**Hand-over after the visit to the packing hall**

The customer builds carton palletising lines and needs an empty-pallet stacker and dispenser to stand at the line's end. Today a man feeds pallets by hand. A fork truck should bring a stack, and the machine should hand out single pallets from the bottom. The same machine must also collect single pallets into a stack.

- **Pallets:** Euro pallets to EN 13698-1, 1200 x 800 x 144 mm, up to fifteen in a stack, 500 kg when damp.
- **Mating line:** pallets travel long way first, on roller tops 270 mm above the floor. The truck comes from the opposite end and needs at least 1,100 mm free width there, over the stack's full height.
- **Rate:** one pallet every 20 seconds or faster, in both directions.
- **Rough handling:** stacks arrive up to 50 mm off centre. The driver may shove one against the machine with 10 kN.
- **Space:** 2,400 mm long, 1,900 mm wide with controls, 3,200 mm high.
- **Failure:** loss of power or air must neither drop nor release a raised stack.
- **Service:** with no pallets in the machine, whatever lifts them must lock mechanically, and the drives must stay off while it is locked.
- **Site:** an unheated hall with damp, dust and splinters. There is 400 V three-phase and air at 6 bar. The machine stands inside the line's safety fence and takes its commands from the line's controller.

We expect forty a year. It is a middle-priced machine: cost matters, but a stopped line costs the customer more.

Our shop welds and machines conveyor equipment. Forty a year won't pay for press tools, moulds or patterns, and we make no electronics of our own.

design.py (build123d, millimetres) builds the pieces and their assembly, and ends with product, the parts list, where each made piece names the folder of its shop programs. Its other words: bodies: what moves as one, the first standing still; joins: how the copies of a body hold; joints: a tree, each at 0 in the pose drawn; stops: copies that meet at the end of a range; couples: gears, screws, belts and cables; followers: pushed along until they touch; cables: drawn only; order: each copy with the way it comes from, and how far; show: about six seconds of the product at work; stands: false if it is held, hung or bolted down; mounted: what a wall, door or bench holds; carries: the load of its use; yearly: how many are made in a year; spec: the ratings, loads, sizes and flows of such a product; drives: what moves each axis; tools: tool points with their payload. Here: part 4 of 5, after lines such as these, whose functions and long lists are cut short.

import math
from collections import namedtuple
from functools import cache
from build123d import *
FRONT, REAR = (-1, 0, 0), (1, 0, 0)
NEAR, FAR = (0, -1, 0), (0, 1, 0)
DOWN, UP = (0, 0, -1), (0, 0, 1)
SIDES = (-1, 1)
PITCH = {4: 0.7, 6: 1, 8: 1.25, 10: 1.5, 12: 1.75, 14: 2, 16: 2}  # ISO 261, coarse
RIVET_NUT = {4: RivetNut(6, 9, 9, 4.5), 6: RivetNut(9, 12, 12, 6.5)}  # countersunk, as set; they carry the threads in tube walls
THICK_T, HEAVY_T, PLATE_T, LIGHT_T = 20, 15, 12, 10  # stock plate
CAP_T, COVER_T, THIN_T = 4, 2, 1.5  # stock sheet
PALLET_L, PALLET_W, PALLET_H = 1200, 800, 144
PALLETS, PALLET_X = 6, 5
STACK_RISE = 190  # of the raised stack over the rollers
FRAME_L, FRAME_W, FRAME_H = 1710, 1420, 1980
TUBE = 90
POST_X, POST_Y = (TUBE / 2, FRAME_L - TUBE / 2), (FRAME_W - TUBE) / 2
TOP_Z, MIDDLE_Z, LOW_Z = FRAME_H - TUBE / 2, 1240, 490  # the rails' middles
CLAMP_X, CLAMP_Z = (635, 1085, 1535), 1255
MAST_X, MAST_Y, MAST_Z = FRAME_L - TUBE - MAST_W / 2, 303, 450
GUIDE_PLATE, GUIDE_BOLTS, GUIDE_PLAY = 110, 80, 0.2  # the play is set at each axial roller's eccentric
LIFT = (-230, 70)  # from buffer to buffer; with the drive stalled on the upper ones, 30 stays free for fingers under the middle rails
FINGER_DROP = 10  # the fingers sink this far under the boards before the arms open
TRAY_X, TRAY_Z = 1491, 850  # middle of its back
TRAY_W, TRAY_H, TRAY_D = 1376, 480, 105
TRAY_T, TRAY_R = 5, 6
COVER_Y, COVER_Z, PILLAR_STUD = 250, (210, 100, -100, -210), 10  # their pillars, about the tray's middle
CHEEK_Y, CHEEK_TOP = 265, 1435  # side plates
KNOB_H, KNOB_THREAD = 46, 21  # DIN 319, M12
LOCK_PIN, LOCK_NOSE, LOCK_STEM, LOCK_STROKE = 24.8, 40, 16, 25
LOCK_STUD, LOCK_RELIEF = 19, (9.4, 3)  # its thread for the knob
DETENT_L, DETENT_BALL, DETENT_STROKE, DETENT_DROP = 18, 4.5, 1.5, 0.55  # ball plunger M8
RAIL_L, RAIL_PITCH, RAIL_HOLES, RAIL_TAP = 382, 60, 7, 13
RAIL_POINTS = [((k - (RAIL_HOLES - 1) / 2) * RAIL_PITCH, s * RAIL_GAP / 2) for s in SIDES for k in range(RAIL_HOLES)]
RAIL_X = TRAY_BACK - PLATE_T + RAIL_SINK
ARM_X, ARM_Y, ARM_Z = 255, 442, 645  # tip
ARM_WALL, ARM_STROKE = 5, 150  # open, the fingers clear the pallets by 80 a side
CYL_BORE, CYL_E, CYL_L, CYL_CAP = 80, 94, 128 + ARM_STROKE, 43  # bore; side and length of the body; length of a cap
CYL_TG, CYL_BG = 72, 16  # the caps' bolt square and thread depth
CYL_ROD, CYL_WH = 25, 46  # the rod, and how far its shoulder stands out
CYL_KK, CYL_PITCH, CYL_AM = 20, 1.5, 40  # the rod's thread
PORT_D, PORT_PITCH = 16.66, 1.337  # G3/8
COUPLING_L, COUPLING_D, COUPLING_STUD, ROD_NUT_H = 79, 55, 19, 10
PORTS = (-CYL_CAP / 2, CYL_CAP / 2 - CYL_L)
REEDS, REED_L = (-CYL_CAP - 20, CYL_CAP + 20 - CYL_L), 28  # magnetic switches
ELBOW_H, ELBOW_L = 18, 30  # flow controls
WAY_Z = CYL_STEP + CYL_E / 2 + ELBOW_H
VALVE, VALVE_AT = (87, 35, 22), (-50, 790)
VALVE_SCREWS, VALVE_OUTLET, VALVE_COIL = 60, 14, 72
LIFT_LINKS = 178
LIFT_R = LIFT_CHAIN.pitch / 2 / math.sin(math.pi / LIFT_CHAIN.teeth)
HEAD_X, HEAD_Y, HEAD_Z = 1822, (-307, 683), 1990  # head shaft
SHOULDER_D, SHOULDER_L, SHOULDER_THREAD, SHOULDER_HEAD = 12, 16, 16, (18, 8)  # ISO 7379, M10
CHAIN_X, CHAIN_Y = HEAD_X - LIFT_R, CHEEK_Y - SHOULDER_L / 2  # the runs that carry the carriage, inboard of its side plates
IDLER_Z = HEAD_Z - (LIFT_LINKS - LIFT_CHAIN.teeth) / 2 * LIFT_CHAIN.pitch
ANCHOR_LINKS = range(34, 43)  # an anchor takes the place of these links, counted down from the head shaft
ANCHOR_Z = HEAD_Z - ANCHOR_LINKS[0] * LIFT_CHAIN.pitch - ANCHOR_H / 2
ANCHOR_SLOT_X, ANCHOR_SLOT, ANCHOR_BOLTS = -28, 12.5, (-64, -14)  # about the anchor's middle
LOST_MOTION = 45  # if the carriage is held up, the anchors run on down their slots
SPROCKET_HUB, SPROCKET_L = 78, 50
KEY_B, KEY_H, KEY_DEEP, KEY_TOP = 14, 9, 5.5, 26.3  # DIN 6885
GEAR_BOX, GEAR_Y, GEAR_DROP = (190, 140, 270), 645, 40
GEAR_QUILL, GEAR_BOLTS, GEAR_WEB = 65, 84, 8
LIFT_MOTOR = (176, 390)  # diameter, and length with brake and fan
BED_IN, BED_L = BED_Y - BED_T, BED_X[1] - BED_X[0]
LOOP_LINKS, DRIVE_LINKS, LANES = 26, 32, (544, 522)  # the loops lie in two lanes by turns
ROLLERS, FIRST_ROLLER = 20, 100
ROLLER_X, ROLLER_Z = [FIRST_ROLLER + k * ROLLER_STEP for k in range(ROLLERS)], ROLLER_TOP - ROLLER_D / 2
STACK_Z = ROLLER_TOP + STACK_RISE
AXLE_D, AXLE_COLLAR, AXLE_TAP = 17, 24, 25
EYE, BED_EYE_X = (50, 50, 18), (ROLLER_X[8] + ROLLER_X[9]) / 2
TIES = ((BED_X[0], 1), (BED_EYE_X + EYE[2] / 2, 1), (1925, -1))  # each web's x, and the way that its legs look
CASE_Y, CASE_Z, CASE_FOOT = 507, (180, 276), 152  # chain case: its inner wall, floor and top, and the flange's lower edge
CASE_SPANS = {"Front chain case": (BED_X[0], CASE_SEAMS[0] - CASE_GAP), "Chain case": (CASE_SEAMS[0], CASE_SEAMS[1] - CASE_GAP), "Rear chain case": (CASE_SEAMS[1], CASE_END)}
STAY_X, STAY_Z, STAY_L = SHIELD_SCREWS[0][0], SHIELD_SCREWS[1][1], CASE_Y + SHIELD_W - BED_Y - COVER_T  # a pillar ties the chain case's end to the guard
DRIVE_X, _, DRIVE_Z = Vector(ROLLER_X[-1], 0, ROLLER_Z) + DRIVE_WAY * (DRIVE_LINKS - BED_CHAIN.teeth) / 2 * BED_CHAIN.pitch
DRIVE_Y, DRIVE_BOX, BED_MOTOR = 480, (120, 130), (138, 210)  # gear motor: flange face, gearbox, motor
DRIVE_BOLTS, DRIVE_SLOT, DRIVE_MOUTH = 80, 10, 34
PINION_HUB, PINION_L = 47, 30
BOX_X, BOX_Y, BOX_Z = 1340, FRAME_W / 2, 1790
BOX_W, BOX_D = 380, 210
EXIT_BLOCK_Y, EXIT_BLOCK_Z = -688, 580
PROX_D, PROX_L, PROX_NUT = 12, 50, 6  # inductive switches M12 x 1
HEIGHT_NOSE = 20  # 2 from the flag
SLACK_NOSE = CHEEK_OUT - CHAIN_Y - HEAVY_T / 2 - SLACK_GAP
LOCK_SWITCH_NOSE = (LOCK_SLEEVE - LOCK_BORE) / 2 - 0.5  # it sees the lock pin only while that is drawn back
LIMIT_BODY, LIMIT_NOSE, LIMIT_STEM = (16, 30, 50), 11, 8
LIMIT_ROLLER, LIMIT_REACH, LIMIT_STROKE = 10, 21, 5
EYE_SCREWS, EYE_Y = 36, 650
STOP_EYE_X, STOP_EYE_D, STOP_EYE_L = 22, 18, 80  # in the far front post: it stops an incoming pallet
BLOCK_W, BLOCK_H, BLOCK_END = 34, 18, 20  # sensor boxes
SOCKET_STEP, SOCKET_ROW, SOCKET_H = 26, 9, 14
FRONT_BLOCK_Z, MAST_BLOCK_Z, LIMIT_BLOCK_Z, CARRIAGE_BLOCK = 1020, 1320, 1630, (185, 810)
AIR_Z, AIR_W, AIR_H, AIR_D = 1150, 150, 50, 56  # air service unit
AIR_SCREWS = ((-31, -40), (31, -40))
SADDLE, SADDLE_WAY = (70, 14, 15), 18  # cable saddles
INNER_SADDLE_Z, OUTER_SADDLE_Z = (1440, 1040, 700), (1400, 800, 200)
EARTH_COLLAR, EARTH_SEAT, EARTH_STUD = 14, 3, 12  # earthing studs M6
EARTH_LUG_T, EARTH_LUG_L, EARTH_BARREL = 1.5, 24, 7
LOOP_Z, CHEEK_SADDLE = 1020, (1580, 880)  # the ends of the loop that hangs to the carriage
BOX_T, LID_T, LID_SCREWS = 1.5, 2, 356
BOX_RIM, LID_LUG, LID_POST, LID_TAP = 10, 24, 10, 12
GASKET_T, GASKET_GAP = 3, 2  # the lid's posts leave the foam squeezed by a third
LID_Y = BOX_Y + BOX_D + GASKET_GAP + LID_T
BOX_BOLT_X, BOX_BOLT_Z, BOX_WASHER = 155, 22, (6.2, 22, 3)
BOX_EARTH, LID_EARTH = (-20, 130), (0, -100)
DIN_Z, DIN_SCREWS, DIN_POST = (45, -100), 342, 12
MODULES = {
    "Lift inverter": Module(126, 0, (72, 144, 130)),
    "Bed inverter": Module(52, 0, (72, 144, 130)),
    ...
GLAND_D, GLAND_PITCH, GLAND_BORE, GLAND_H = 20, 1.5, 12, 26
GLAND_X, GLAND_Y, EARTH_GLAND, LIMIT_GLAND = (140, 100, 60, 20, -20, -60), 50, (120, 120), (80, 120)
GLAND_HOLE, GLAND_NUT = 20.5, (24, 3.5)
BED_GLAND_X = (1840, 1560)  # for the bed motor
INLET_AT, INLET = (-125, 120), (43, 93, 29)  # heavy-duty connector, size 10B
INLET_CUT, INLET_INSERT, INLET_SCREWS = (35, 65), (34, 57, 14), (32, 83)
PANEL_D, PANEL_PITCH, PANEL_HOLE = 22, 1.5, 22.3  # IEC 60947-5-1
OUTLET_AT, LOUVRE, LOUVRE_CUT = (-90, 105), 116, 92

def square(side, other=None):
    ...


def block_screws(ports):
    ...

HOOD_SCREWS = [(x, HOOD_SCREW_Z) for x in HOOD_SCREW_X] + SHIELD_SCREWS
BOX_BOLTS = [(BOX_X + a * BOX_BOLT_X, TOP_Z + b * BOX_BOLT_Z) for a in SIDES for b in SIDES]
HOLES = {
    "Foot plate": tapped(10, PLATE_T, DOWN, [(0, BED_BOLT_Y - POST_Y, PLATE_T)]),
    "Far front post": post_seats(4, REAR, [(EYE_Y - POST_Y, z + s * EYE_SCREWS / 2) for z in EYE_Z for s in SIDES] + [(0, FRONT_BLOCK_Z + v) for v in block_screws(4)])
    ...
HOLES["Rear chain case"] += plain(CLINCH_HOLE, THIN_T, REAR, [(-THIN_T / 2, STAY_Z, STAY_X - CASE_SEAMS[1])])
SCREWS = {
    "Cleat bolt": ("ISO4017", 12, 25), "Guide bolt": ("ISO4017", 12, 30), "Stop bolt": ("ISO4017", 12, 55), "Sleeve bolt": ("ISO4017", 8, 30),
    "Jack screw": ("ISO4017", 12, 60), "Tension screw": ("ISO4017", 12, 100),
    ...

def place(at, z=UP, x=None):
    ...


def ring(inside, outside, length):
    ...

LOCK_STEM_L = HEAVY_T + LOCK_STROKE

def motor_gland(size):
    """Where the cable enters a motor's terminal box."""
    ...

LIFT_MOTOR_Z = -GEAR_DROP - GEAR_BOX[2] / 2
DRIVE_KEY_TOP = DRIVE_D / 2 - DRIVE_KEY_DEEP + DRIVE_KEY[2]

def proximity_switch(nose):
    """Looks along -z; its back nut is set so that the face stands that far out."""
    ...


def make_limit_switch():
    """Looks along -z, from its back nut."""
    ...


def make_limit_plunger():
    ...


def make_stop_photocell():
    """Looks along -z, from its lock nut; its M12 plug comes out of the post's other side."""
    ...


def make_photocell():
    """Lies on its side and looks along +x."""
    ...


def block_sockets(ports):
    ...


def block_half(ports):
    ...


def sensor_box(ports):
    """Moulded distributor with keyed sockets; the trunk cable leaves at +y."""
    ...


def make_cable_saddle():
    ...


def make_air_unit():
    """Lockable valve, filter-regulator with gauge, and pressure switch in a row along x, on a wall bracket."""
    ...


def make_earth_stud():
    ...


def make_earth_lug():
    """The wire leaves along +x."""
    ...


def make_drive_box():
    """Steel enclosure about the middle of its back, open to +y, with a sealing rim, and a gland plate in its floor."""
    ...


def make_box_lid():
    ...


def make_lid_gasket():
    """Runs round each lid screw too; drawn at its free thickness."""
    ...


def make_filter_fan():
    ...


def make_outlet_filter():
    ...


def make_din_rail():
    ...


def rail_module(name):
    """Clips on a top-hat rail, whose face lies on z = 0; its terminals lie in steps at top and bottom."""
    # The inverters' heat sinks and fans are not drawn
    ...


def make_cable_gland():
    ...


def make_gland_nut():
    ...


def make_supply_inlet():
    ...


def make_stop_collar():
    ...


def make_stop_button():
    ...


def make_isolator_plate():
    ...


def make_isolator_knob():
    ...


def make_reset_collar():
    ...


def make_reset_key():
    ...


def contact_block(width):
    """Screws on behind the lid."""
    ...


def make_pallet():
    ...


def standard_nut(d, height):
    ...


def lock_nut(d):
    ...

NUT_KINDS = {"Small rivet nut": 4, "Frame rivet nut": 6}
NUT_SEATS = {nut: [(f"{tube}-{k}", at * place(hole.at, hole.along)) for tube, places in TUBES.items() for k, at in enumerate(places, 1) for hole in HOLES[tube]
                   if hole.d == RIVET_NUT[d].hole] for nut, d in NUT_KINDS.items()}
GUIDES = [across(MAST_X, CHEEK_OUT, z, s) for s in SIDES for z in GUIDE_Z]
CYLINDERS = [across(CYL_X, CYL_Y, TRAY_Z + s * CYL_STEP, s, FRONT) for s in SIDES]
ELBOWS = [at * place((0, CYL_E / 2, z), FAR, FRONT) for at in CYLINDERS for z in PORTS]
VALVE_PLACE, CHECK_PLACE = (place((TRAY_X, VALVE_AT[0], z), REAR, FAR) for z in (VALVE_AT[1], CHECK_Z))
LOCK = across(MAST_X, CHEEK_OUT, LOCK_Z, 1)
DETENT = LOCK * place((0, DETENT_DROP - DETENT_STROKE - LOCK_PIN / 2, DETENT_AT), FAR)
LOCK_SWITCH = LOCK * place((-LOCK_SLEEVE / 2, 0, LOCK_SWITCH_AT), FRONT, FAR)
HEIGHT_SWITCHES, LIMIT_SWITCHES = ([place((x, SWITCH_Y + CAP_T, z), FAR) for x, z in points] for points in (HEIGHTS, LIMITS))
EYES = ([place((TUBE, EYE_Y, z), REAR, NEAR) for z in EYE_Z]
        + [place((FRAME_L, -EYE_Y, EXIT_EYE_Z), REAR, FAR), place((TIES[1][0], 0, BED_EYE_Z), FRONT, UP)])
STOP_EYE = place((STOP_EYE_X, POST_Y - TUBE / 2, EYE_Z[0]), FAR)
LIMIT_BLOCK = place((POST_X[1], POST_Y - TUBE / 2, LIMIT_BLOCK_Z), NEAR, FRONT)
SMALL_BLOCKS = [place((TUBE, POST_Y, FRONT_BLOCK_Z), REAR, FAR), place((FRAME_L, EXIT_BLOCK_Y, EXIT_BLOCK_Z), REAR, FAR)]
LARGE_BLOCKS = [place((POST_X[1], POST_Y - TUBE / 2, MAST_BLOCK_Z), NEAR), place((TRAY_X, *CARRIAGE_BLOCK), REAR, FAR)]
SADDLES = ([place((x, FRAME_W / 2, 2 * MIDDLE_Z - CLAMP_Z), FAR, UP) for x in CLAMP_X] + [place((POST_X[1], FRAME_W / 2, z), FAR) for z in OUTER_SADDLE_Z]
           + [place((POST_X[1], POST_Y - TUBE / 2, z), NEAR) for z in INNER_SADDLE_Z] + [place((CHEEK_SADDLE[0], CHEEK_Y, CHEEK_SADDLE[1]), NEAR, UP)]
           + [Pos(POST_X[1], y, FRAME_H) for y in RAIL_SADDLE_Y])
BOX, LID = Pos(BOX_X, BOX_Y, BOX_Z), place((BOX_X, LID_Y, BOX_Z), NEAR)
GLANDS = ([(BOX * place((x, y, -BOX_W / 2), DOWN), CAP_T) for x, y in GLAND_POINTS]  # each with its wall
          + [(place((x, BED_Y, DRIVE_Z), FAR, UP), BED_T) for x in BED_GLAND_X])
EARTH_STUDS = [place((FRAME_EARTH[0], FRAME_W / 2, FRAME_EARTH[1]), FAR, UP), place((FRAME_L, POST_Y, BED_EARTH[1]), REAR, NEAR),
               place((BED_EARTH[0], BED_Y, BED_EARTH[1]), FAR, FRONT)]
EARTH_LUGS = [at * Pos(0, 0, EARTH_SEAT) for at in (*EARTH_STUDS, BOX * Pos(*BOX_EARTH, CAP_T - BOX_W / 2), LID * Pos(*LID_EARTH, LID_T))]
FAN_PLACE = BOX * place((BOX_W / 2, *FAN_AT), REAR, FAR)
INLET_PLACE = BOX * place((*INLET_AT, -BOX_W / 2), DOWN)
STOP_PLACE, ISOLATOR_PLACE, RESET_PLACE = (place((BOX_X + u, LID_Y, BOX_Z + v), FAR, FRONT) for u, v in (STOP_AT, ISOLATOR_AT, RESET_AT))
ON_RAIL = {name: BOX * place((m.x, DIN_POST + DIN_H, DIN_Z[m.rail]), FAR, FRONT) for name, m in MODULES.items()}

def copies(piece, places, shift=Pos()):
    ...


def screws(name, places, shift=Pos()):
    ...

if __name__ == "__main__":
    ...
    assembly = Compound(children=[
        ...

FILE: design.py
        LOCK_SWITCH * proximity_switch(LOCK_SWITCH_NOSE),  # Lock switch-1
        *copies(make_limit_switch(), LIMIT_SWITCHES),  # Limit switch
        *copies(make_limit_plunger(), LIMIT_SWITCHES),  # Limit plunger
        *copies(standard_nut(PROX_D, PROX_NUT), HEIGHT_SWITCHES + LIMIT_SWITCHES, place((0, 0, -CAP_T), DOWN)),  # Switch nut
        *copies(make_photocell(), EYES),  # Photocell
        STOP_EYE * make_stop_photocell(),  # Stop photocell-1
        *copies(sensor_box(4), SMALL_BLOCKS),  # Small sensor box
        *copies(sensor_box(8), LARGE_BLOCKS),  # Large sensor box
        LIMIT_BLOCK * sensor_box(4),  # Limit box-1

        *screws("Sensor screw", [at * Pos(0, s * EYE_SCREWS / 2, EYE[2]) for at in EYES for s in SIDES]),  # Sensor screw
        *screws("Sensor screw", [at * Pos(0, v, BLOCK_H) for ports, boxes in ((4, [*SMALL_BLOCKS, LIMIT_BLOCK]), (8, LARGE_BLOCKS[:1])) for at in boxes for v in block_screws(ports)]),  # Sensor screw
        *screws("Tray screw", [LARGE_BLOCKS[1] * Pos(0, v, BLOCK_H) for v in block_screws(8)]),  # Tray screw
        *copies(make_cable_saddle(), SADDLES),  # Cable saddle
        *screws("Saddle screw", SADDLES, Pos(0, 0, SADDLE[2])),  # Saddle screw
        place((FRAME_L, POST_Y, AIR_Z), REAR, FAR) * make_air_unit(),  # Air unit-1
        *screws("Air unit screw", [place((FRAME_L + 5, POST_Y + u, AIR_Z + v), REAR) for u, v in AIR_SCREWS]),  # Air unit screw
        BOX * make_drive_box(),  # Drive box-1
        *copies(ring(*BOX_WASHER), [place((x, BOX_Y + BOX_T, z), FAR) for x, z in BOX_BOLTS]),  # Box washer
        *screws("Box screw", [place((x, BOX_Y + BOX_T + BOX_WASHER[2], z), FAR) for x, z in BOX_BOLTS]),  # Box screw
        *copies(make_din_rail(), [BOX * place((0, DIN_POST, z), FAR) for z in DIN_Z]),  # DIN rail
        *screws("Rail screw", [BOX * place((s * DIN_SCREWS / 2, DIN_POST + 1, z), FAR) for z in DIN_Z for s in SIDES]),  # Rail screw
        ON_RAIL["Lift inverter"] * rail_module("Lift inverter"),  # Lift inverter-1
        ON_RAIL["Bed inverter"] * rail_module("Bed inverter"),  # Bed inverter-1
        ON_RAIL["Circuit breaker"] * rail_module("Circuit breaker"),  # Circuit breaker-1
        ON_RAIL["Power supply"] * rail_module("Power supply"),  # Power supply-1
        ON_RAIL["Safety contactor"] * rail_module("Safety contactor"),  # Safety contactor-1
        ON_RAIL["Brake contactor"] * rail_module("Brake contactor"),  # Brake contactor-1
        ON_RAIL["Safety relay"] * rail_module("Safety relay"),  # Safety relay-1
        ON_RAIL["Remote module"] * rail_module("Remote module"),  # Remote module-1
        ON_RAIL["Terminal row"] * rail_module("Terminal row"),  # Terminal row-1
        *copies(make_cable_gland(), [at for at, _ in GLANDS]),  # Cable gland
        *copies(make_gland_nut(), [at * place((0, 0, -wall), DOWN) for at, wall in GLANDS]),  # Gland nut
        *copies(make_earth_stud(), EARTH_STUDS),  # Earth stud
        *copies(make_earth_lug(), EARTH_LUGS),  # Earth lug
        *copies(lock_nut(6), EARTH_LUGS, Pos(0, 0, EARTH_LUG_T)),  # Earth nut
        INLET_PLACE * make_supply_inlet(),  # Supply inlet-1
        *screws("Inlet screw", [INLET_PLACE * Pos(u, v, CAP_T) for u, v in square(*INLET_SCREWS)]),  # Inlet screw
        LID * make_box_lid(),  # Box lid-1
        LID * Pos(0, 0, LID_T) * make_lid_gasket(),  # Lid gasket-1
        FAN_PLACE * make_filter_fan(),  # Filter fan-1
        place((BOX_X + OUTLET_AT[0], LID_Y, BOX_Z + OUTLET_AT[1]), FAR) * make_outlet_filter(),  # Outlet filter-1
        *screws("Lid screw", [place((BOX_X + u, LID_Y, BOX_Z + v), FAR) for u, v in square(LID_SCREWS)]),  # Lid screw
        STOP_PLACE * make_stop_collar(),  # Stop collar-1
        STOP_PLACE * make_stop_button(),  # Stop button-1
        STOP_PLACE * contact_block(30),  # Stop contacts-1
        ISOLATOR_PLACE * make_isolator_plate(),  # Isolator plate-1
        ISOLATOR_PLACE * make_isolator_knob(),  # Isolator knob-1
        ISOLATOR_PLACE * contact_block(46),  # Isolator contacts-1
        RESET_PLACE * make_reset_collar(),  # Reset collar-1
        RESET_PLACE * make_reset_key(),  # Reset key-1
        RESET_PLACE * contact_block(30),  # Reset contacts-1

        *copies(make_pallet(), [Pos(PALLET_X + PALLET_L / 2, 0, STACK_Z + k * PALLET_H) for k in range(PALLETS)]),  # Pallet
    ])


# ---------------------------------------------------------------- pieces

BLUE, YELLOW, GREY, ZINC = "#1c3f8f paint", "#d9cb3c paint", "#c9c9cc paint", "zinc steel"
S235, S355 = "mild steel S235", "structural steel S355"


def thread(d, at, along, length, pitch=None, male=False):
    return {"male": male, "d": d, "pitch": pitch or PITCH[d], "from": list(at), "to": list(Vector(at) + Vector(along) * length)}


def earth_thread(x, y, z):
    return thread(6, (x, y, z + EARTH_SEAT), UP, EARTH_STUD, male=True)


def tappings(name):
    return [thread(h.d, h.at, h.along, h.depth, h.pitch) for h in HOLES.get(name, []) if h.pitch]


def pillar_threads(length):
    return [thread(6, ORIGIN, DOWN, PILLAR_STUD, male=True), thread(6, (0, 0, length), DOWN, PILLAR_STUD + 2)]


def made(material, finish, *pieces, threads=()):
    return {name: {"folder": name.lower().replace(" ", "_"), "material": material, "finish": finish, "threads": [*tappings(name), *threads]} for name in pieces}


def bought(title, material, finish, grams, threads=(), **more):
    return {"bought": title, "material": material, "finish": finish, "grams": grams, "threads": list(threads), **more}


ORIGIN = (0, 0, 0)
GUIDE_UNIT = "combined radial and axial roller bearing 4.456, sealed, axial roller set by an eccentric, on a square flange plate"
CYLINDER_UNIT = f"ISO air cylinder {CYL_BORE} x {ARM_STROKE}, magnetic piston, 3016 N at 6 bar"
RAIL_UNIT = f"profile rail 25, {RAIL_L} long, tapped from below, with two flanged carriages, all thin dense chrome plated, 26.5 kN"
ROLLER_UNIT = "pallet conveyor roller 76 x 2.5, zinc plated, 3 kN, twin sprocket 10B-1 of 13 teeth, sealed bearings, axle 17 tapped M12, fitted length 1124"
BEARING_UNIT = "flanged bearing unit UCF209, shaft 45, bolts 105 apart"
LIFT_UNIT = "bevel gear motor 400 V 1.1 kW, 125:1, 11.3 rpm, 860 N m, hollow shaft 45, with spring brake 16 N m"
BED_UNIT = "helical gear motor 400 V 0.37 kW, 20:1, 69 rpm, 48 N m, shaft 20"
IDLER_UNIT = "idler sprocket 12B-1, 28 teeth, with sealed ball bearing, bore 16"
DETENT_UNIT = "ball plunger M8 x 18, socket, steel, 15 to 30 N"
LIMIT_UNIT = "safety limit switch 24 V with roller plunger and M12 head, 2 NC, positive opening, with lead and plug"
RESET_UNIT = "key-operated selector 24 V, momentary to either side, 2 NO, centre fixing 22 mm"
STOP_UNIT = "emergency stop button 22 mm, 40 mm head on a yellow disc, twist release, 2 NC"
ISOLATOR_UNIT = "lockable main switch 400 V 16 A, 3-pole, centre fixing 22 mm"
BOX_THREADS = ([thread(6, (u, BOX_D + GASKET_GAP, v), NEAR, LID_TAP) for u, v in square(LID_SCREWS)]
               + [thread(4, (s * DIN_SCREWS / 2, DIN_POST, z), NEAR, DIN_POST - BOX_T) for z in DIN_Z for s in SIDES]
               + [earth_thread(*BOX_EARTH, CAP_T - BOX_W / 2)]
               + [thread(4, (INLET_AT[0] + u, INLET_AT[1] + v, -BOX_W / 2), UP, CAP_T) for u, v in square(*INLET_SCREWS)])
CYLINDER_THREADS = ([thread(10, (u, v, z), way, CYL_BG) for u, v in square(CYL_TG) for z, way in ((0, DOWN), (-CYL_L, UP))]
                    + [thread(PORT_D, (0, CYL_E / 2, z), NEAR, 10, PORT_PITCH) for z in PORTS])
PANEL_STEM, PANEL_NUT = [thread(PANEL_D, ORIGIN, DOWN, 12, PANEL_PITCH, True)], [thread(PANEL_D, (0, 0, -LID_T), DOWN, 11, PANEL_PITCH)]
PIECES = {
    **made(S235, BLUE, "Foot plate", "Near front post", "Far front post", "Near rear post", "Far rear post", "Near top rail", "Far top rail", "Middle rail",
           "Cross rail", "Rail pad", "Bearing plate", "Idler bracket", "Switch plate", "Torque pin", "Crossbar cap", "Crossbar cleat",
           "Horn cap", "Torque arm", "Chain guard", "Guard lug", "Sprocket guard", "Near bed side", "Far bed side", "Bed end plate", "Bed tie", "Tie end", "Motor plate"),
    **made(S355, BLUE, "Crossbar", "Crossbar sleeve", "Upright", "Upright boss", "Upright horn", "Upright toe", "Buffer plate"),
    **made(S235, YELLOW, "Carriage tray", "Carriage end", "Rail plate", "Cylinder plate", "Cross member", "Carriage gusset", "Switch flag", "Limit cam", "Striker pad",
           "Carriage post", "Post cap", "Fascia", "Apron", "Arm cap", "Arm gusset", "Root rib"),
    **made(S355, YELLOW, "Side plate", "Jack lug", "Arm beam", "Arm root", "Arm tab", "Finger", "Rod lug", "Sill"),
    "Tension lug": made(S355, BLUE, "Jack lug")["Jack lug"],
    **made(S235, ZINC, "Idler spacer", "Lock sleeve"),
    **made("steel C45", ZINC, "Chain anchor"),
    **made("steel C45", ZINC, "Lock pin", threads=[thread(12, (0, 0, -LOCK_STEM_L - LOCK_STUD), UP, LOCK_STUD - LOCK_RELIEF[1], male=True)]),
    **made("steel C45", "bright steel", "Head shaft"),
    **made("galvanised steel DX51D", ZINC, "Chain cover", "Drive guard", *CASE_SPANS),
    **{name: {"bought": f"{standard} M{d}x{length}"} for name, (standard, d, length) in SCREWS.items()},
    **{f"{name} nut": {"bought": f"ISO7040 M{d}"} for name, d in (("Earth", 6), ("End plate", 8), ("Stop", 12), ("Idler", 16))},
    **{f"{name} washer": {"bought": f"ISO7089 M{d}"} for name, d in (("Motor", 8), ("Cleat", 12), ("Bed", 10), ("Bearing", 14))},
    **{name: bought(f"countersunk steel rivet nut M{d}, knurled, grip 1.5 to 4", "steel", ZINC, round(0.02 * d ** 3, 1),
                    [thread(d, (0, 0, RIVET_NUT[d].length), DOWN, RIVET_NUT[d].thread)], set=True) for name, d in NUT_KINDS.items()},
    "Press nut": {"bought": "CLINCH M6"},
    "Rod nut": {"bought": "ISO4035 M20x1.5"},
    "Jack nut": {"bought": "ISO4032 M12"},
    "Switch nut": {"bought": "ISO4035 M12x1"},
    "Box washer": bought("steel washer 6 x 22 with a bonded EPDM face", "steel", ZINC, 4),
    "Cover pillar": bought("steel spacer pillar M6 x 100, 13 across flats, male and female", "steel", ZINC, 114, pillar_threads(TRAY_D - TRAY_T)),
    "Case pillar": bought("steel spacer pillar M6 x 20, 13 across flats, male and female", "steel", ZINC, 22, pillar_threads(STAY_L)),
    "Anchor bolt": bought("shoulder screw 12 x 16, M10, ISO 7379, 12.9", "alloy steel 12.9", "blackened steel", 37, [thread(10, ORIGIN, DOWN, SHOULDER_THREAD, male=True)]),
    "Floor anchor": bought("wedge anchor M12 x 100 with washer and nut", "steel", ZINC, 47),  # the mass over the floor
    "Mast": bought("mast profile Standard 2, 121.3 x 41, 20.9 kg/m, fine straightened, supplied cut and drilled", S355, BLUE, 32000, tappings("Mast")),
    "Earth stud": bought("weld-on earthing stud M6 with a 14 mm collar", S235, "copper plated steel", 6, [earth_thread(*ORIGIN)]),
    "Earth lug": bought("tubular cable lug 10 mm2, hole 6.4", "copper, tinned", "tin", 4),
    "Gland nut": bought("gland lock nut M20 x 1.5", "brass", "nickel", 5, [thread(GLAND_D, ORIGIN, UP, GLAND_NUT[1], GLAND_PITCH)]),
    "Lid gasket": bought("self-adhesive foam gasket 3 mm for enclosure 380 x 380", "foam", "black rubber", 8),
    "Stop washer": bought("large washer ISO7093 M12, 37 x 3", "steel", ZINC, 22),
    "Torque washer": bought("large washer ISO7093 M10, 30 x 2.5", "steel", ZINC, 12),
    "Buffer": bought("solid polyurethane buffer 40 x 30, 90 Shore A, 10 kN at 5 mm, with stud M8", "TPU", "black plastic", 65, [thread(8, ORIGIN, DOWN, THICK_T, male=True)]),
    "Torque bush": bought("polyurethane bush 20 x 44 x 22, 90 Shore A, bonded on a steel sleeve 20 x 28", "TPU", "black rubber", 75),
    "Pipe clamp": bought("twin pipe clamp DIN 3015-3, 12 mm", "PP", "#12a06a plastic", 32),
    **{name: bought("pipe clamp DIN 3015-1, 6 mm", "PP", "#12a06a plastic", 16) for name in ("Mast clamp", "Guard clamp")},
    "Guide stud": bought(GUIDE_UNIT, "steel", "blackened steel", 1800, [thread(12, (u, v, 0), UP, HEAVY_T) for u, v in square(GUIDE_BOLTS)]),
    "Guide ring": bought(GUIDE_UNIT, "bearing steel 100Cr6", "bright steel", 600),
    "Lock knob": bought("ball knob DIN 319 C50, M12, black", "phenolic plastic", "black plastic", 86, [thread(12, ORIGIN, UP, KNOB_THREAD)]),
    "Detent body": bought(DETENT_UNIT, "mild steel", "blackened steel", 5.4, [thread(8, ORIGIN, DOWN, DETENT_L, male=True)]),
    "Detent ball": bought(DETENT_UNIT, "hardened steel", "bright steel", 0.4),
    "Opening stop": bought("polyurethane stop disc 80 x 30, 90 Shore A, with steel sleeve", "TPU", "black plastic", 195),
    "Slide rail": bought(RAIL_UNIT, "bearing steel", "chrome", 1330, [thread(6, (u, 0, 0), UP, RAIL_TAP) for u, _ in RAIL_POINTS[:RAIL_HOLES]]),
    "Slide runner": bought(RAIL_UNIT, "bearing steel", "chrome", 590),
    "Cylinder body": bought(CYLINDER_UNIT, "aluminium", "anodised aluminium", 2800, CYLINDER_THREADS),
    "Cylinder rod": bought(CYLINDER_UNIT, "chromed steel C45", "chrome", 1330, [thread(CYL_KK, (0, 0, CYL_WH), UP, CYL_AM, CYL_PITCH, True)]),
    "Rod coupling": bought("floating rod coupling M20x1.5", "steel", ZINC, 800,
                           [thread(CYL_KK, ORIGIN, UP, CYL_AM, CYL_PITCH), thread(CYL_KK, (0, 0, COUPLING_L), UP, COUPLING_STUD, CYL_PITCH, True)]),
    "Flow control": bought("one-way flow control, banjo G3/8, 8 mm tube", "brass", "nickel", 70, [thread(PORT_D, ORIGIN, DOWN, 8, PORT_PITCH, True)]),
    "Check valve": bought("double pilot check valve G1/4, cross-piloted inside, with two manual bleed buttons and push-in fittings", "aluminium", "aluminium", 220),
    "Cylinder switch": bought("magnetic slot sensor 24 V PNP with clamp screw", "PA6", "black plastic", 2),
    "Grommet": bought("push-in rubber grommet with retaining bead, 20 mm hole, 5 mm panel", "rubber", "black rubber", 2.5, flexible=True),
    "Air valve": bought("pneumatic solenoid valve 5/3, centre exhausted, G1/4, 24 V DC 3 W, with plugs, silencers and push-in fittings", "aluminium", "aluminium", 380),
    "Bearing housing": bought(BEARING_UNIT, "cast iron", BLUE, 1520),
    "Insert outer ring": bought(BEARING_UNIT, "bearing steel 100Cr6 with rubber seals", "bright steel", 374),
    "Insert inner ring": bought(BEARING_UNIT, "bearing steel 100Cr6", "bright steel", 306),
    "Sprocket key": bought("parallel key DIN6885 A 14 x 9 x 50", "steel C45", "bright steel", 46),
    "Gearbox key": bought("parallel key DIN6885 A 14 x 9 x 100", "steel C45", "bright steel", 96),
    "Pinion key": bought("parallel key DIN6885 A 6 x 6 x 28", "steel C45", "bright steel", 7.5),
    "Lift sprocket": bought("sprocket 12B-1, 28 hardened teeth, bore 45, keyway 14", "steel C45", "steel", 2700,
                            [thread(8, (KEY_TOP, 0, SPROCKET_L / 2), REAR, SPROCKET_HUB / 2 - KEY_TOP)]),
    "Drive pinion": bought("sprocket 10B-1, 13 hardened teeth, bore 20, keyway 6", "steel C45", "steel", 420,
                           [thread(6, (DRIVE_KEY_TOP, 0, PINION_L / 2), REAR, PINION_HUB / 2 - DRIVE_KEY_TOP)]),
    "Roller tube": bought(ROLLER_UNIT, "steel", ZINC, 5000),
    "Sprocket head": bought(ROLLER_UNIT, "steel", ZINC, 800),
    "Roller axle": bought(ROLLER_UNIT, "steel", "bright steel", 2000, [thread(12, ORIGIN, UP, AXLE_TAP), thread(12, (0, 0, 2 * BED_IN), DOWN, AXLE_TAP)]),
    "Idler sprocket": bought(IDLER_UNIT, "steel C45", "steel", 1830),
    "Idler ring": bought(IDLER_UNIT, "bearing steel 100Cr6", "bright steel", 55),
    "Lift chain": bought(f"roller chain 12B-1, simplex, zinc-flake coated, breaking load 28.9 kN, {LIFT_LINKS - len(ANCHOR_LINKS)} pitches with two connecting links", "steel", ZINC, 4020),
    "Chain loop": bought(f"roller chain 10B-1, simplex, zinc-flake coated, {LOOP_LINKS} pitches", "steel", ZINC, 390),
    "Drive chain": bought(f"roller chain 10B-1, simplex, zinc-flake coated, {DRIVE_LINKS} pitches", "steel", ZINC, 480),
    "Lift motor": bought(LIFT_UNIT, "cast iron and aluminium", "#27406e paint", 43000, [thread(10, (u, GEAR_BOX[1] / 2, v), NEAR, 20) for u, v in square(GEAR_BOLTS)]),
    "Lift motor shaft": bought(LIFT_UNIT, "steel", "bright steel", 2000),
    "Bed motor": bought(BED_UNIT, "aluminium", "#27406e paint", 11000, [thread(8, (u, v, 0), UP, 20) for u, v in square(DRIVE_BOLTS)]),
    "Bed motor shaft": bought(BED_UNIT, "steel", "bright steel", 240),
    "Height switch": bought("inductive sensor M12, 24 V PNP, 4 mm, make and break outputs", "brass", "nickel", 30, [thread(PROX_D, ORIGIN, DOWN, HEIGHT_NOSE, 1, True)]),
    **{name: bought("fail-safe inductive sensor M12, 24 V, 2 mm, flush, two safety outputs", "brass", "nickel", 30, [thread(PROX_D, ORIGIN, DOWN, nose, 1, True)])
       for name, nose in (("Slack switch", SLACK_NOSE), ("Lock switch", LOCK_SWITCH_NOSE))},
    "Limit switch": bought(LIMIT_UNIT, "zinc alloy", "black paint", 110, [thread(PROX_D, ORIGIN, DOWN, LIMIT_NOSE, 1, True)]),
    "Limit plunger": bought(LIMIT_UNIT, "steel", "bright steel", 9),
    "Photocell": bought("diffuse photoelectric sensor 24 V PNP, 600 mm, background suppression, 50 x 50 x 18", "ABS", "black plastic", 50),
    "Stop photocell": bought("diffuse photoelectric sensor M18, 24 V PNP, 400 mm, with lock nut", "brass", "nickel", 65, [thread(STOP_EYE_D, ORIGIN, UP, STOP_EYE_L / 2, 1, True)]),
    "Limit box": bought("safety switch distributor, 4 keyed sockets, two channels in series, bridging plugs in the two free sockets, IP67", "PA6", "yellow plastic", 80),
    "Small sensor box": bought("sensor distributor, 4 keyed sockets, IP67", "PA6", "#d8dde6 plastic", 80),
    "Large sensor box": bought("sensor distributor, 8 keyed sockets, IP67", "PA6", "#d8dde6 plastic", 130),
    "Cable saddle": bought("twin cable clamp 70 x 14", "PA6", "black plastic", 6),
    "Air unit": bought("air service unit G1/4: lockable valve, filter-regulator, gauge and pressure switch 24 V", "aluminium", "grey plastic", 1100),
    "Drive box": bought("steel enclosure 380 x 380 x 210, IP54, with gland plate and earth stud", "steel", GREY, 7000, BOX_THREADS),
    "Box lid": bought("screw-on lid for enclosure 380 x 380, with earth stud", "steel", GREY, 2200, [earth_thread(*LID_EARTH, LID_T)]),
    "Filter fan": bought("snap-in filter fan 24 V 4 W, 25 m3/h, cut-out 92 x 92", "ABS V0", "light grey plastic", 140),
    "Outlet filter": bought("snap-in outlet filter, cut-out 92 x 92", "ABS V0", "light grey plastic", 45),
    "DIN rail": bought("top-hat rail EN 60715, 35 x 7.5", "steel", ZINC, 130),
    "Lift inverter": bought("frequency inverter 400 V 1.5 kW 4.1 A with its own fan, vector control, brake relay, safe torque off and braking resistor, rail clip", "PC-ABS V0", "dark grey plastic", 1300),
    "Bed inverter": bought("frequency inverter 400 V 0.55 kW 1.9 A with its own fan and safe torque off, rail clip", "PC-ABS V0", "dark grey plastic", 1100),
    "Circuit breaker": bought("circuit breaker 400 V C10, 3-pole, rail clip", "PA6 V0", "white plastic", 350),
    "Power supply": bought("power supply 400 V to 24 V 120 W 5 A, rail clip", "aluminium", "aluminium", 650),
    **{f"{name} contactor": bought("contactor 9 A, coil 24 V, with mirror contact, rail clip", "PA6 V0", "grey plastic", 200) for name in ("Safety", "Brake")},
    "Safety relay": bought("configurable safety relay 24 V, 16 safe inputs, 4 safe outputs, rail clip", "PA6 V0", "yellow plastic", 220),
    "Remote module": bought("fieldbus module 24 V, 32 inputs, 16 outputs, rail clip", "PC-ABS V0", "grey plastic", 320),
    "Terminal row": bought("row of 30 double-deck terminals 2.5 mm2 with earth terminals and fuse terminals 2 A, rail clip", "PA6 V0", "light grey plastic", 420),
    "Cable gland": bought("cable gland M20 x 1.5, cable 6 to 12 mm, with face seal", "PA6", "dark grey plastic", 12, [thread(GLAND_D, ORIGIN, DOWN, 8, GLAND_PITCH, True)]),
    "Supply inlet": bought("heavy-duty panel connector size 10B, 400 V 16 A, 10 poles and earth, with flange seal", "aluminium", "grey paint", 160),
    "Stop collar": bought(STOP_UNIT, "PA6", "yellow plastic", 14, PANEL_STEM),
    "Stop button": bought(STOP_UNIT, "PA6", "red plastic", 14),
    "Stop contacts": bought(STOP_UNIT, "PA6", "grey plastic", 32, PANEL_NUT),
    "Isolator plate": bought(ISOLATOR_UNIT, "PA6 V0", "yellow plastic", 30, PANEL_STEM),
    "Isolator knob": bought(ISOLATOR_UNIT, "PA6 V0", "red plastic", 20),
    "Isolator contacts": bought(ISOLATOR_UNIT, "PA6 V0", "grey plastic", 90, PANEL_NUT),
    "Reset collar": bought(RESET_UNIT, "PA6", "black plastic", 12, PANEL_STEM),
    "Reset key": bought(RESET_UNIT, "zinc alloy", "chrome", 24),
    "Reset contacts": bought(RESET_UNIT, "PA6", "grey plastic", 33, PANEL_NUT),
    "Pallet": bought("Euro pallet EN 13698-1", "pine", "pine", 24000, prop=True),
}


# ---------------------------------------------------------------- bodies, joins and joints

def some(piece, *numbers):
    return [f"{piece}-{n}" for n in numbers]


def run(piece, last, first=1):
    return some(piece, *range(first, last + 1))


def share(k, counts):
    """The copies of the k-th of several like groups, each with so many of each piece."""
    return [copy for piece, n in counts.items() for copy in run(piece, k * n, (k - 1) * n + 1)]


def joined(how, copy, *others):
    return [[copy, other, how] for other in others]


BOTH, EACH_ROLLER = ((1, "near", NEAR), (2, "far", FAR)), range(1, ROLLERS + 1)
BODIES = {
    "frame": ["Foot plate-1"],
    "carriage": share(1, {
        "Carriage tray": 1, "Carriage end": 2, "Rail plate": 2, "Cylinder plate": 2, "Side plate": 2, "Cross member": 1, "Carriage gusset": 2, "Switch flag": 1,
        "Limit cam": 1, "Striker pad": 4, "Jack lug": 2, "Guide stud": 4, "Guide bolt": 16, "Lock sleeve": 1, "Sleeve bolt": 4, "Detent body": 1, "Lock switch": 1,
        "Slide rail": 4, "Opening stop": 2, "Stop washer": 2, "Stop bolt": 2, "Stop nut": 2, "Cover pillar": 8, "Fascia": 1, "Apron": 1, "Cover screw": 10,
        "Cylinder body": 2, "Cylinder screw": 8, "Flow control": 4, "Cylinder switch": 4, "Tray screw": 2, "Grommet": 6, "Air valve": 1, "Check valve": 1,
        "Valve screw": 4, "Anchor bolt": 4, "Jack screw": 2, "Jack nut": 2, "Slack switch": 2, "Carriage post": 2, "Post cap": 2})
    + run("Slide screw", 60, 33) + ["Large sensor box-2", "Cable saddle-10", "Saddle screw-10"],
    **{f"{side} arm": share(k, {
        "Arm beam": 1, "Arm cap": 1, "Arm root": 1, "Root rib": 1, "Arm gusset": 1, "Arm tab": 2, "Finger": 2, "Rod lug": 1, "Slide runner": 4, "Slide screw": 16,
        "Cylinder rod": 1, "Rod nut": 1, "Rod coupling": 1}) for k, side, _ in BOTH},
    **{f"{side} anchor": [f"Chain anchor-{k}"] for k, side, _ in BOTH},
    "head shaft": share(1, {"Head shaft": 1, "Insert inner ring": 3, "Sprocket key": 2, "Gearbox key": 1, "Lift sprocket": 2, "Sprocket set screw": 2, "Lift motor shaft": 1, "Shaft bolt": 1}),
    **{f"{side} idler": [f"Idler sprocket-{k}"] for k, side, _ in BOTH},
    **{f"guide {k}": [f"Guide ring-{k}"] for k in range(1, 5)},
    "bed drive": ["Bed motor shaft-1", "Drive pinion-1", "Pinion key-1", "Pinion set screw-1"],
    **{f"roller {k}": share(k, {"Roller tube": 1, "Sprocket head": 1}) for k in EACH_ROLLER},
    "lock pin": ["Lock pin-1", "Lock knob-1"],
    "detent": ["Detent ball-1"],
    "lower limit": ["Limit plunger-1"],
    "upper limit": ["Limit plunger-2"],
    "reset key": ["Reset key-1"],
    "stop button": ["Stop button-1"],
    "isolator": ["Isolator knob-1"],
    **{f"pallet {k}": [f"Pallet-{k}"] for k in range(1, PALLETS + 1)},
}

CASE_NUTS = {name: share(k, {"Press nut": 2}) for k, name in enumerate(CASE_SPANS, len(HOOD_SCREWS) // 2 + 1)}

# All welds are MIG fillets and butts. The earth studs are masked when the frame is coated.
JOINS = [
    *joined("weld", "Cross rail-1", *run("Bearing plate", 3)),
    *joined("weld", "Cross rail-2", *run("Idler bracket", 2)),
    *joined("weld", "Mast-2", "Switch plate-1"),
    *joined("weld", "Far rear post-1", "Torque pin-1"),
    *joined("weld", "Carriage tray-1", *share(1, {"Carriage end": 2, "Rail plate": 2, "Cylinder plate": 2, "Side plate": 2, "Carriage gusset": 2})),
    *joined("weld", "Side plate-2", "Switch flag-1", "Limit cam-1"),
    *joined("weld", "Chain guard-1", "Guard lug-5"),
    *joined("weld", "Bed tie-3", "Motor plate-1"),
    *joined("press", "Torque arm-1", "Torque bush-1"),
    *joined("snap", "Filter fan-1", "Drive box-1"),
    *joined("snap", "Outlet filter-1", "Box lid-1"),
    *joined("glue", "Box lid-1", "Lid gasket-1"),
    *joined("weld", "Far rear post-1", *run("Earth stud", 2)),
    *joined("weld", "Far bed side-1", "Earth stud-3"),
    *joined("press", "Far bed side-1", *run("Press nut", 6)),
    *[[f"{name}-1", nut, "press"] for name, nuts in CASE_NUTS.items() for nut in nuts],
    *joined("press", "Rear chain case-1", "Press nut-13"),
    *[[f"{nut}-{k}", tube, "stake"] for nut, seats in NUT_SEATS.items() for k, (tube, _) in enumerate(seats, 1)],
    *[[f"{name}-1", f"DIN rail-{m.rail + 1}", "clamp"] for name, m in MODULES.items()],  # each has a spring clip, and snaps on and off from the front
]
for k, side, _ in BOTH:
    front, rear, rail = (f"{side.title()} {part}-1" for part in ("front post", "rear post", "top rail"))
    JOINS += joined("weld", front, f"Foot plate-{k}", rail, f"Middle rail-{k}")
    JOINS += joined("weld", rear, f"Foot plate-{k + 2}", rail, f"Middle rail-{k}", *run("Cross rail", 2))
    JOINS += joined("weld", f"Middle rail-{k}", f"Rail pad-{k}") + joined("weld", rail, f"Rail pad-{k + 2}")
    JOINS += joined("weld", f"Mast-{k}", *run("Cross rail", 2), *some("Buffer plate", k, k + 2))
    JOINS += joined("weld", f"Crossbar-{k}", *share(k, {"Crossbar cap": 2, "Crossbar cleat": 2, "Crossbar sleeve": 4}))
    JOINS += joined("weld", f"Upright-{k}", *share(k, {"Upright boss": 4}))
    JOINS += joined("weld", f"Upright horn-{k}", f"Upright-{k}", f"Horn cap-{k}")
    JOINS += joined("weld", f"Upright toe-{k}", f"Upright-{k}", f"Horn cap-{k + 2}")
    JOINS += joined("weld", f"Idler bracket-{k}", f"Tension lug-{k}")
    JOINS += joined("weld", f"Side plate-{k}", "Cross member-1", f"Carriage gusset-{k}", f"Jack lug-{k}", *some("Striker pad", k, k + 2))
    JOINS += joined("weld", f"Carriage post-{k}", "Carriage tray-1", f"Side plate-{k}", f"Post cap-{k}")
    JOINS += joined("weld", f"Chain guard-{k}", *share(k, {"Guard lug": 2, "Sprocket guard": 2}))
    JOINS += joined("weld", f"Arm beam-{k}", *share(k, {"Arm cap": 1, "Arm root": 1, "Root rib": 1, "Arm gusset": 1, "Arm tab": 2}))
    JOINS += joined("weld", f"Arm root-{k}", *share(k, {"Root rib": 1, "Arm gusset": 1, "Rod lug": 1}))
    JOINS += [[switch, f"Cylinder body-{k}", "clamp"] for switch in share(k, {"Cylinder switch": 2})]
for k in range(1, 5):
    JOINS += joined("weld", f"Arm tab-{k}", f"Finger-{k}")
for k in range(1, len(TIES) + 1):
    JOINS += joined("weld", f"Bed tie-{k}", *share(k, {"Tie end": 2}))


def joint(name, kind, on, at, axis, moves=None, **more):
    return {"name": name, "type": kind, "on": on, "moves": moves or name, "at": list(at), "axis": list(axis), **more}


def stack(height, first=2, last=PALLETS):
    """The pallets above the bottom one, so far over their places on the fingers."""
    return {f"pallet {k}": height for k in range(first, last + 1)}


# Pallets only lie on the fingers, the rollers and each other. The bottom one runs out level on the rollers, and on to the
# palletiser's conveyor, while the stack is raised off it; seen from the stack, that is one sloping slide
RUN_OUT = Vector(900, 0, PALLET_H - STACK_RISE)
OPEN, SHUT = {"near arm": ARM_STROKE, "far arm": ARM_STROKE}, {"near arm": 0, "far arm": 0}
STACK_AT = (PALLET_X + PALLET_L / 2, 0, STACK_Z + PALLET_H)
JOINTS = [
    joint("lift", "slide", "frame", (MAST_X, 0, TRAY_Z), UP, "carriage", range=LIFT),
    *[joint(f"{side} arm", "slide", "carriage", (RAIL_X, out[1] * ARM_Y, TRAY_Z), out, range=[0, ARM_STROKE]) for _, side, out in BOTH],
    *[joint(f"{side} anchor", "slide", "carriage", (CHAIN_X + ANCHOR_SLOT_X, out[1] * CHAIN_Y, ANCHOR_Z), DOWN, range=[0, LOST_MOTION], holds_by="load") for _, side, out in BOTH],
    joint("bed drive", "hinge", "frame", (DRIVE_X, DRIVE_Y, DRIVE_Z), FAR),
    joint("head shaft", "hinge", "frame", (HEAD_X, 0, HEAD_Z), FAR),
    *[joint(f"{side} idler", "hinge", "frame", (HEAD_X, out[1] * CHAIN_Y, IDLER_Z), FAR) for _, side, out in BOTH],
    *[joint(f"guide {k}", "hinge", "carriage", at.position, FAR) for k, at in enumerate(GUIDES, 1)],
    *[joint(f"roller {k}", "hinge", "frame", (x, 0, ROLLER_Z), FAR) for k, x in enumerate(ROLLER_X, 1)],
    joint("lock pin", "slide", "carriage", LOCK.position, FAR, range=[0, LOCK_STROKE], holds_by=["Detent ball-1", "Lock pin-1"]),
    joint("detent", "slide", "carriage", DETENT.position, UP, range=[0, DETENT_STROKE]),
    *[joint(f"{end} limit", "slide", "frame", at.position, FAR, range=[0, LIMIT_STROKE]) for end, at in zip(("lower", "upper"), LIMIT_SWITCHES)],
    joint("reset key", "hinge", "frame", RESET_PLACE.position, FAR, range=[-45, 45], holds_by=["Reset key-1", "Reset collar-1"]),
    joint("stop button", "slide", "frame", STOP_PLACE.position, NEAR, range=[0, 5], holds_by=["Stop button-1", "Stop collar-1"]),
    joint("isolator", "hinge", "frame", ISOLATOR_PLACE.position, FAR, range=[0, 90], holds_by=["Isolator knob-1", "Isolator plate-1"]),
    *[joint(f"pallet {k}", "slide", "carriage", STACK_AT, UP, range=[-PALLET_H, FINGER_DROP], loose=True,
            after={**OPEN, **stack(-PALLET_H, last=k - 1), **stack(FINGER_DROP, first=k + 1)}) for k in range(2, PALLETS + 1)],
    joint("pallet 1", "slide", "pallet 2", STACK_AT, RUN_OUT.normalized(), range=[0, RUN_OUT.length], after={**OPEN, **stack(-PALLET_H)}, loose=True),
]
COUPLES = [
    {"follows": "head shaft", "drive": "lift", "ratio": math.degrees(1 / LIFT_R), "between": ["Lift sprocket-2", "Chain anchor-2"], "belt": "Lift chain-2"},
    *[{"follows": f"{side} idler", "drive": "head shaft", "ratio": 1, "between": [f"Idler sprocket-{k}", f"Lift sprocket-{k}"], "belt": f"Lift chain-{k}"} for k, side, _ in BOTH],
    {"follows": f"roller {ROLLERS}", "drive": "bed drive", "ratio": 1, "between": [f"Sprocket head-{ROLLERS}", "Drive pinion-1"], "belt": "Drive chain-1"},
    *[{"follows": f"roller {k}", "drive": f"roller {k + 1}", "ratio": 1, "between": some("Sprocket head", k, k + 1), "belt": f"Chain loop-{k}"} for k in range(ROLLERS - 1, 0, -1)],
]


# ---------------------------------------------------------------- hoses and cables

def route(body, d, *corners):
    """Straight runs between corners, with bends of four diameters where there is room."""
    points = [Vector(c) for c in corners]
    ways = [(b - a).normalized() for a, b in zip(points, points[1:])]
    room = [(b - a).length / 2.1 for a, b in zip(points, points[1:])]
    room[0], room[-1] = 2 * room[0], 2 * room[-1]
    through = [(points[0], ways[0])]
    for k, corner in enumerate(points[1:-1]):
        cut = min(4 * d, room[k], room[k + 1])
        through += [(corner - ways[k] * cut, ways[k]), (corner + ways[k + 1] * cut, ways[k + 1])]
    return [[body, list(p), list(way)] for p, way in through + [(points[-1], ways[-1])]]


def steps(start, *moves):
    """Corners from a start and moves, each of which sets some of x, y and z anew."""
    corners = [tuple(start)]
    for move in moves:
        corners.append(tuple(move.get(axis, old) for axis, old in zip("xyz", corners[-1])))
    return corners


def cable(d, corners, finish="black rubber", body="frame", loop_to=None):
    return {"d": d, "finish": finish, "through": route(body, d, *corners) + (route("carriage", d, *loop_to) if loop_to else [])}


def spot(at, *point):
    return (at * Pos(*point)).position


def socket(box, ports, k, stand_off):
    """The last two corners of a lead that plugs into a sensor box."""
    return [spot(box, *block_sockets(ports)[k], BLOCK_H + SOCKET_H + z) for z in (stand_off, 0)]


def terminal(name, end, along=0, depth=GLAND_Y):
    """On the top (1) or bottom (-1) of a module in the drive box."""
    module = MODULES[name]
    return Vector(BOX_X + module.x + along, BOX_Y + depth, BOX_Z + DIN_Z[module.rail] + end * module.size[1] / 2)


def wire(a, b, z):
    """Between two terminals in the drive box, along a lane at that height over its middle."""
    return cable(WIRE_D, [*steps(a, to(z=BOX_Z + z), to(x=b.X, y=b.Y)), b], "blue plastic")


def from_gland(k, name, *moves):
    return steps(terminal(name, -1, GLAND_X[k] - MODULES[name].x), *moves)


to = dict
POWER_D, TRUNK_D, HOSE_D, EARTH_D, LEAD_D, WIRE_D = 10, 7, 8, 6, 4, 3
HOSE, ORANGE, EARTH = "#2a6fd0 plastic", "#c8823c plastic", "green plastic"
POST_IN, POST_OUT, POST_MID = POST_Y - TUBE / 2 - 6, FRAME_W / 2 + 6, POST_X[1]  # cables lie 6 off the far rear post
UNDER_BOX, LOW_LANE = (BOX_Z - BOX_W / 2 + z for z in (-80, 36))
TOP_LANE, MIDDLE_LANE = 150, -50

MAST_TRUNK, CARRIAGE_TRUNK = (spot(at, 0, block_half(8), BLOCK_H / 2) for at in LARGE_BLOCKS)
FRONT_TRUNK, EXIT_TRUNK, LIMIT_TRUNK = (spot(at, 0, block_half(4), BLOCK_H / 2) for at in (*SMALL_BLOCKS, LIMIT_BLOCK))
LIFT_GLAND = Vector(HEAD_X, GEAR_Y + motor_gland(LIFT_MOTOR)[0], HEAD_Z + LIFT_MOTOR_Z - motor_gland(LIFT_MOTOR)[1])
MOTOR_GLAND = Vector(DRIVE_X + motor_gland(BED_MOTOR)[0], DRIVE_Y - DRIVE_BOX[1] - motor_gland(BED_MOTOR)[1], DRIVE_Z)
AIR_X = FRAME_L + AIR_D / 2 + 3
VALVE_X = TRAY_X + VALVE[2] / 2

# Supplies, all but the air through the inlet from the palletiser, whose controller runs the sequence over the fieldbus:
#   400 V three-phase, 10 A: inlet, isolator, circuit breaker, then both inverters, the safety contactor and the power supply.
#   24 V, 5 A: power supply to safety relay and remote module; through 2 A fuse terminals to filter fan, valve coils and sensors.
#   Earth: inlet, terminal row, then a wire and a stud each for box, lid and frame (gland 7); a strap from frame to bed; the motors by their cables.
#   Air, 6 bar: air unit, hanging hose, 5/3 valve, double check valve, flow controls, cylinders. With no coil on, the valve vents both inlets
#   of the check valve and the arms stay put; its two buttons bleed the cylinders, after which the arms move by hand.
#   The passages lie inside bought units and hoses, and are not drawn
# Each cable is drawn as one, with all its cores, and those to the lid without the slack that lets it be set aside
# Lift motor (2.6 A, 4.1 A peak): lift inverter; one cable 4 x 1.5 + 2 x 1 from gland 1.
# Its spring brake (0.3 A): safety contactor, brake contactor and fuse terminals, in series. The lift inverter's brake relay feeds the brake
#   contactor's coil: it closes only when the motor carries the load, and opens before the torque goes at each stop, and at once on a trip.
#   The safety relay feeds the safety contactor's coil, and doesn't reset unless both mirror contacts show their contactors open.
# Bed motor (1.1 A, 1.9 A peak): bed inverter, cable 4 x 1.5 from gland 4.
# Safety relay, two channels each: stop button (1, 2); the fence's gates and light curtain, through the inlet (3, 4); both limit switches, by
#   the limit box and gland 8 (5, 6); both slack switches and the lock switch, by the hanging cable and gland 3 (7 to 12). Mirror contacts: 13.
#   The key resets it (14) or, held the other way, lets the lift creep off a limit or take up slack (15). Without controller or fieldbus,
#   it takes the torque off both inverters and drops the safety contactor and the valve outputs.
# Remote module, inputs:
#   1 to 5: three height switches, by the large sensor box on the post and gland 2.
#   6 to 9: four cylinder switches, by the large sensor box on the carriage, the hanging cable and gland 3.
#   10, by a small sensor box, the orange cable and gland 5. 11 to 14, by gland 6.
#   15 to 18: ready and fault of each inverter. 19: brake contactor closed. 20 to 22: safety relay on, stop button pressed, lift switch tripped.
# Remote module, outputs: 1, 2: valve coils, by gland 3. 3 to 5: lift up, down and creep. 6 to 8: bed out, in and creep.
# After a stop in mid-cycle the lift seeks its height switches upward only.
# On a new stack the arms first close once at the lowest height, to centre its bottom pallet.
# Carriage and arms move in the open, inside the palletiser's fence.
CABLES = [
    cable(POWER_D, from_gland(0, "Terminal row", to(z=UNDER_BOX), to(x=HEAD_X - 90, y=LIFT_GLAND.Y), to(z=LIFT_GLAND.Z + 50), to(x=HEAD_X), to(z=LIFT_GLAND.Z))),
    cable(TRUNK_D, from_gland(1, "Terminal row", to(z=UNDER_BOX - 15), to(x=POST_MID - 70), to(y=POST_IN), to(x=POST_MID - 12), to(z=INNER_SADDLE_Z[0] - 12),
                              to(x=POST_MID, y=MAST_TRUNK.Y, z=MAST_TRUNK.Z + 10), to(z=MAST_TRUNK.Z))),
    cable(TRUNK_D, from_gland(2, "Terminal row", to(z=UNDER_BOX - 30), to(x=POST_MID - 85), to(y=POST_IN), to(x=POST_MID - 26), to(z=LOOP_Z)),
          loop_to=steps((POST_MID + 5, CHEEK_Y - 6, CHEEK_SADDLE[1] - 60), to(z=CHEEK_SADDLE[1] + SADDLE_WAY), to(x=CARRIAGE_TRUNK.X + 45),
                        to(y=CARRIAGE_TRUNK.Y), to(x=CARRIAGE_TRUNK.X, z=CARRIAGE_TRUNK.Z + 30), to(z=CARRIAGE_TRUNK.Z))),
    cable(POWER_D, from_gland(3, "Terminal row", to(z=UNDER_BOX - 45), to(x=POST_MID - SADDLE_WAY, y=POST_OUT), to(z=DRIVE_Z), to(x=FRAME_L + 60), to(x=BED_GLAND_X[0], y=POST_Y),
                              to(y=MOTOR_GLAND.Y + 100), to(z=CASE_Z[0] - POWER_D), to(x=MOTOR_GLAND.X), to(z=DRIVE_Z), to(y=MOTOR_GLAND.Y))),
    cable(TRUNK_D, from_gland(4, "Terminal row", to(z=UNDER_BOX - 60), to(x=POST_MID - 55, y=POST_OUT + 8), to(z=FRAME_H + 14), to(y=POST_Y), to(x=POST_MID - 20, y=POST_IN - 80, z=FRAME_H + 4),
                              to(y=80 - POST_IN), to(y=-EYE_Y, z=FRAME_H + 18), to(x=EXIT_TRUNK.X + 4),
                              to(x=EXIT_TRUNK.X, z=UNDER_BOX), to(y=EXIT_BLOCK_Y - 16, z=MAST_BLOCK_Z), to(y=EXIT_BLOCK_Y, z=EXIT_TRUNK.Z + 60), to(z=EXIT_TRUNK.Z)), ORANGE),
    cable(TRUNK_D, from_gland(5, "Remote module", to(z=UNDER_BOX - 60), to(x=CLAMP_X[1] + 100, y=POST_OUT, z=2 * MIDDLE_Z - CLAMP_Z + SADDLE_WAY), to(x=FRONT_TRUNK.X),
                              to(z=MIDDLE_Z - 70), to(y=POST_Y, z=FRONT_TRUNK.Z + 40), to(z=FRONT_TRUNK.Z))),
    cable(TRUNK_D, steps(terminal("Terminal row", -1, LIMIT_GLAND[0] - MODULES["Terminal row"].x), to(z=LOW_LANE), to(y=BOX_Y + LIMIT_GLAND[1]), to(z=UNDER_BOX + 15),
                         to(x=POST_MID - 60), to(y=LIMIT_TRUNK.Y - 10), to(x=POST_MID), to(y=LIMIT_TRUNK.Y, z=LIMIT_TRUNK.Z - 15), to(z=LIMIT_TRUNK.Z))),
    cable(HOSE_D, steps((AIR_X, POST_Y - AIR_W / 2, AIR_Z), to(y=POST_IN - 75), to(x=POST_MID - 14), to(y=POST_IN), to(z=LOOP_Z)), HOSE,
          loop_to=steps((POST_MID - 14, CHEEK_Y - 6, CHEEK_SADDLE[1] - 60), to(z=CHEEK_SADDLE[1] - SADDLE_WAY), to(x=VALVE_X + 30), to(y=CHEEK_Y - 40, z=VALVE_AT[1] + VALVE[1]),
                        to(z=VALVE_AT[1] - 100), to(y=VALVE_AT[0] + 40), to(x=VALVE_X, y=VALVE_AT[0], z=VALVE_AT[1] - VALVE[1] - 35), to(z=VALVE_AT[1] - VALVE[1]))),
]
for s in SIDES:  # from the valve to the check valve
    CABLES.append(cable(HOSE_D, [spot(at, s * VALVE_OUTLET, way * VALVE[1], VALVE[2] / 2) for at, way in ((VALVE_PLACE, 1), (CHECK_PLACE, -1))], HOSE, "carriage"))
for k, at in enumerate(ELBOWS):  # from the check valve's twin outlets to the cylinders' ports
    outlet = spot(CHECK_PLACE, SIDES[k % 2] * VALVE_OUTLET + SIDES[k // 2] * 6, VALVE[1], VALVE[2] / 2)
    over = TRAY_Z + WAY_Z + 50 + 12 * k
    CABLES.append(cable(HOSE_D, steps(spot(at, ELBOW_L, 0, ELBOW_H), to(x=VALVE_X + 70), to(z=over), to(x=VALVE_X, y=outlet.Y), to(z=outlet.Z)), HOSE, "carriage"))
for k, (at, z) in enumerate((at, z) for at in CYLINDERS for z in REEDS):  # cylinder switches
    way = SIDES[k % 2]
    first, second = spot(at, 0, CYL_E / 2 + 1.5, z + way * REED_L / 4), spot(at, 0, CYL_E / 2 + ELBOW_H, -CYL_L / 2 - way * 3)
    plug = socket(LARGE_BLOCKS[1], 8, (3, 7, 0, 1)[k], 25)
    CABLES.append(cable(WIRE_D, steps(first, to(z=second.Z), to(y=second.Y), to(x=plug[0].X)) + plug, body="carriage"))
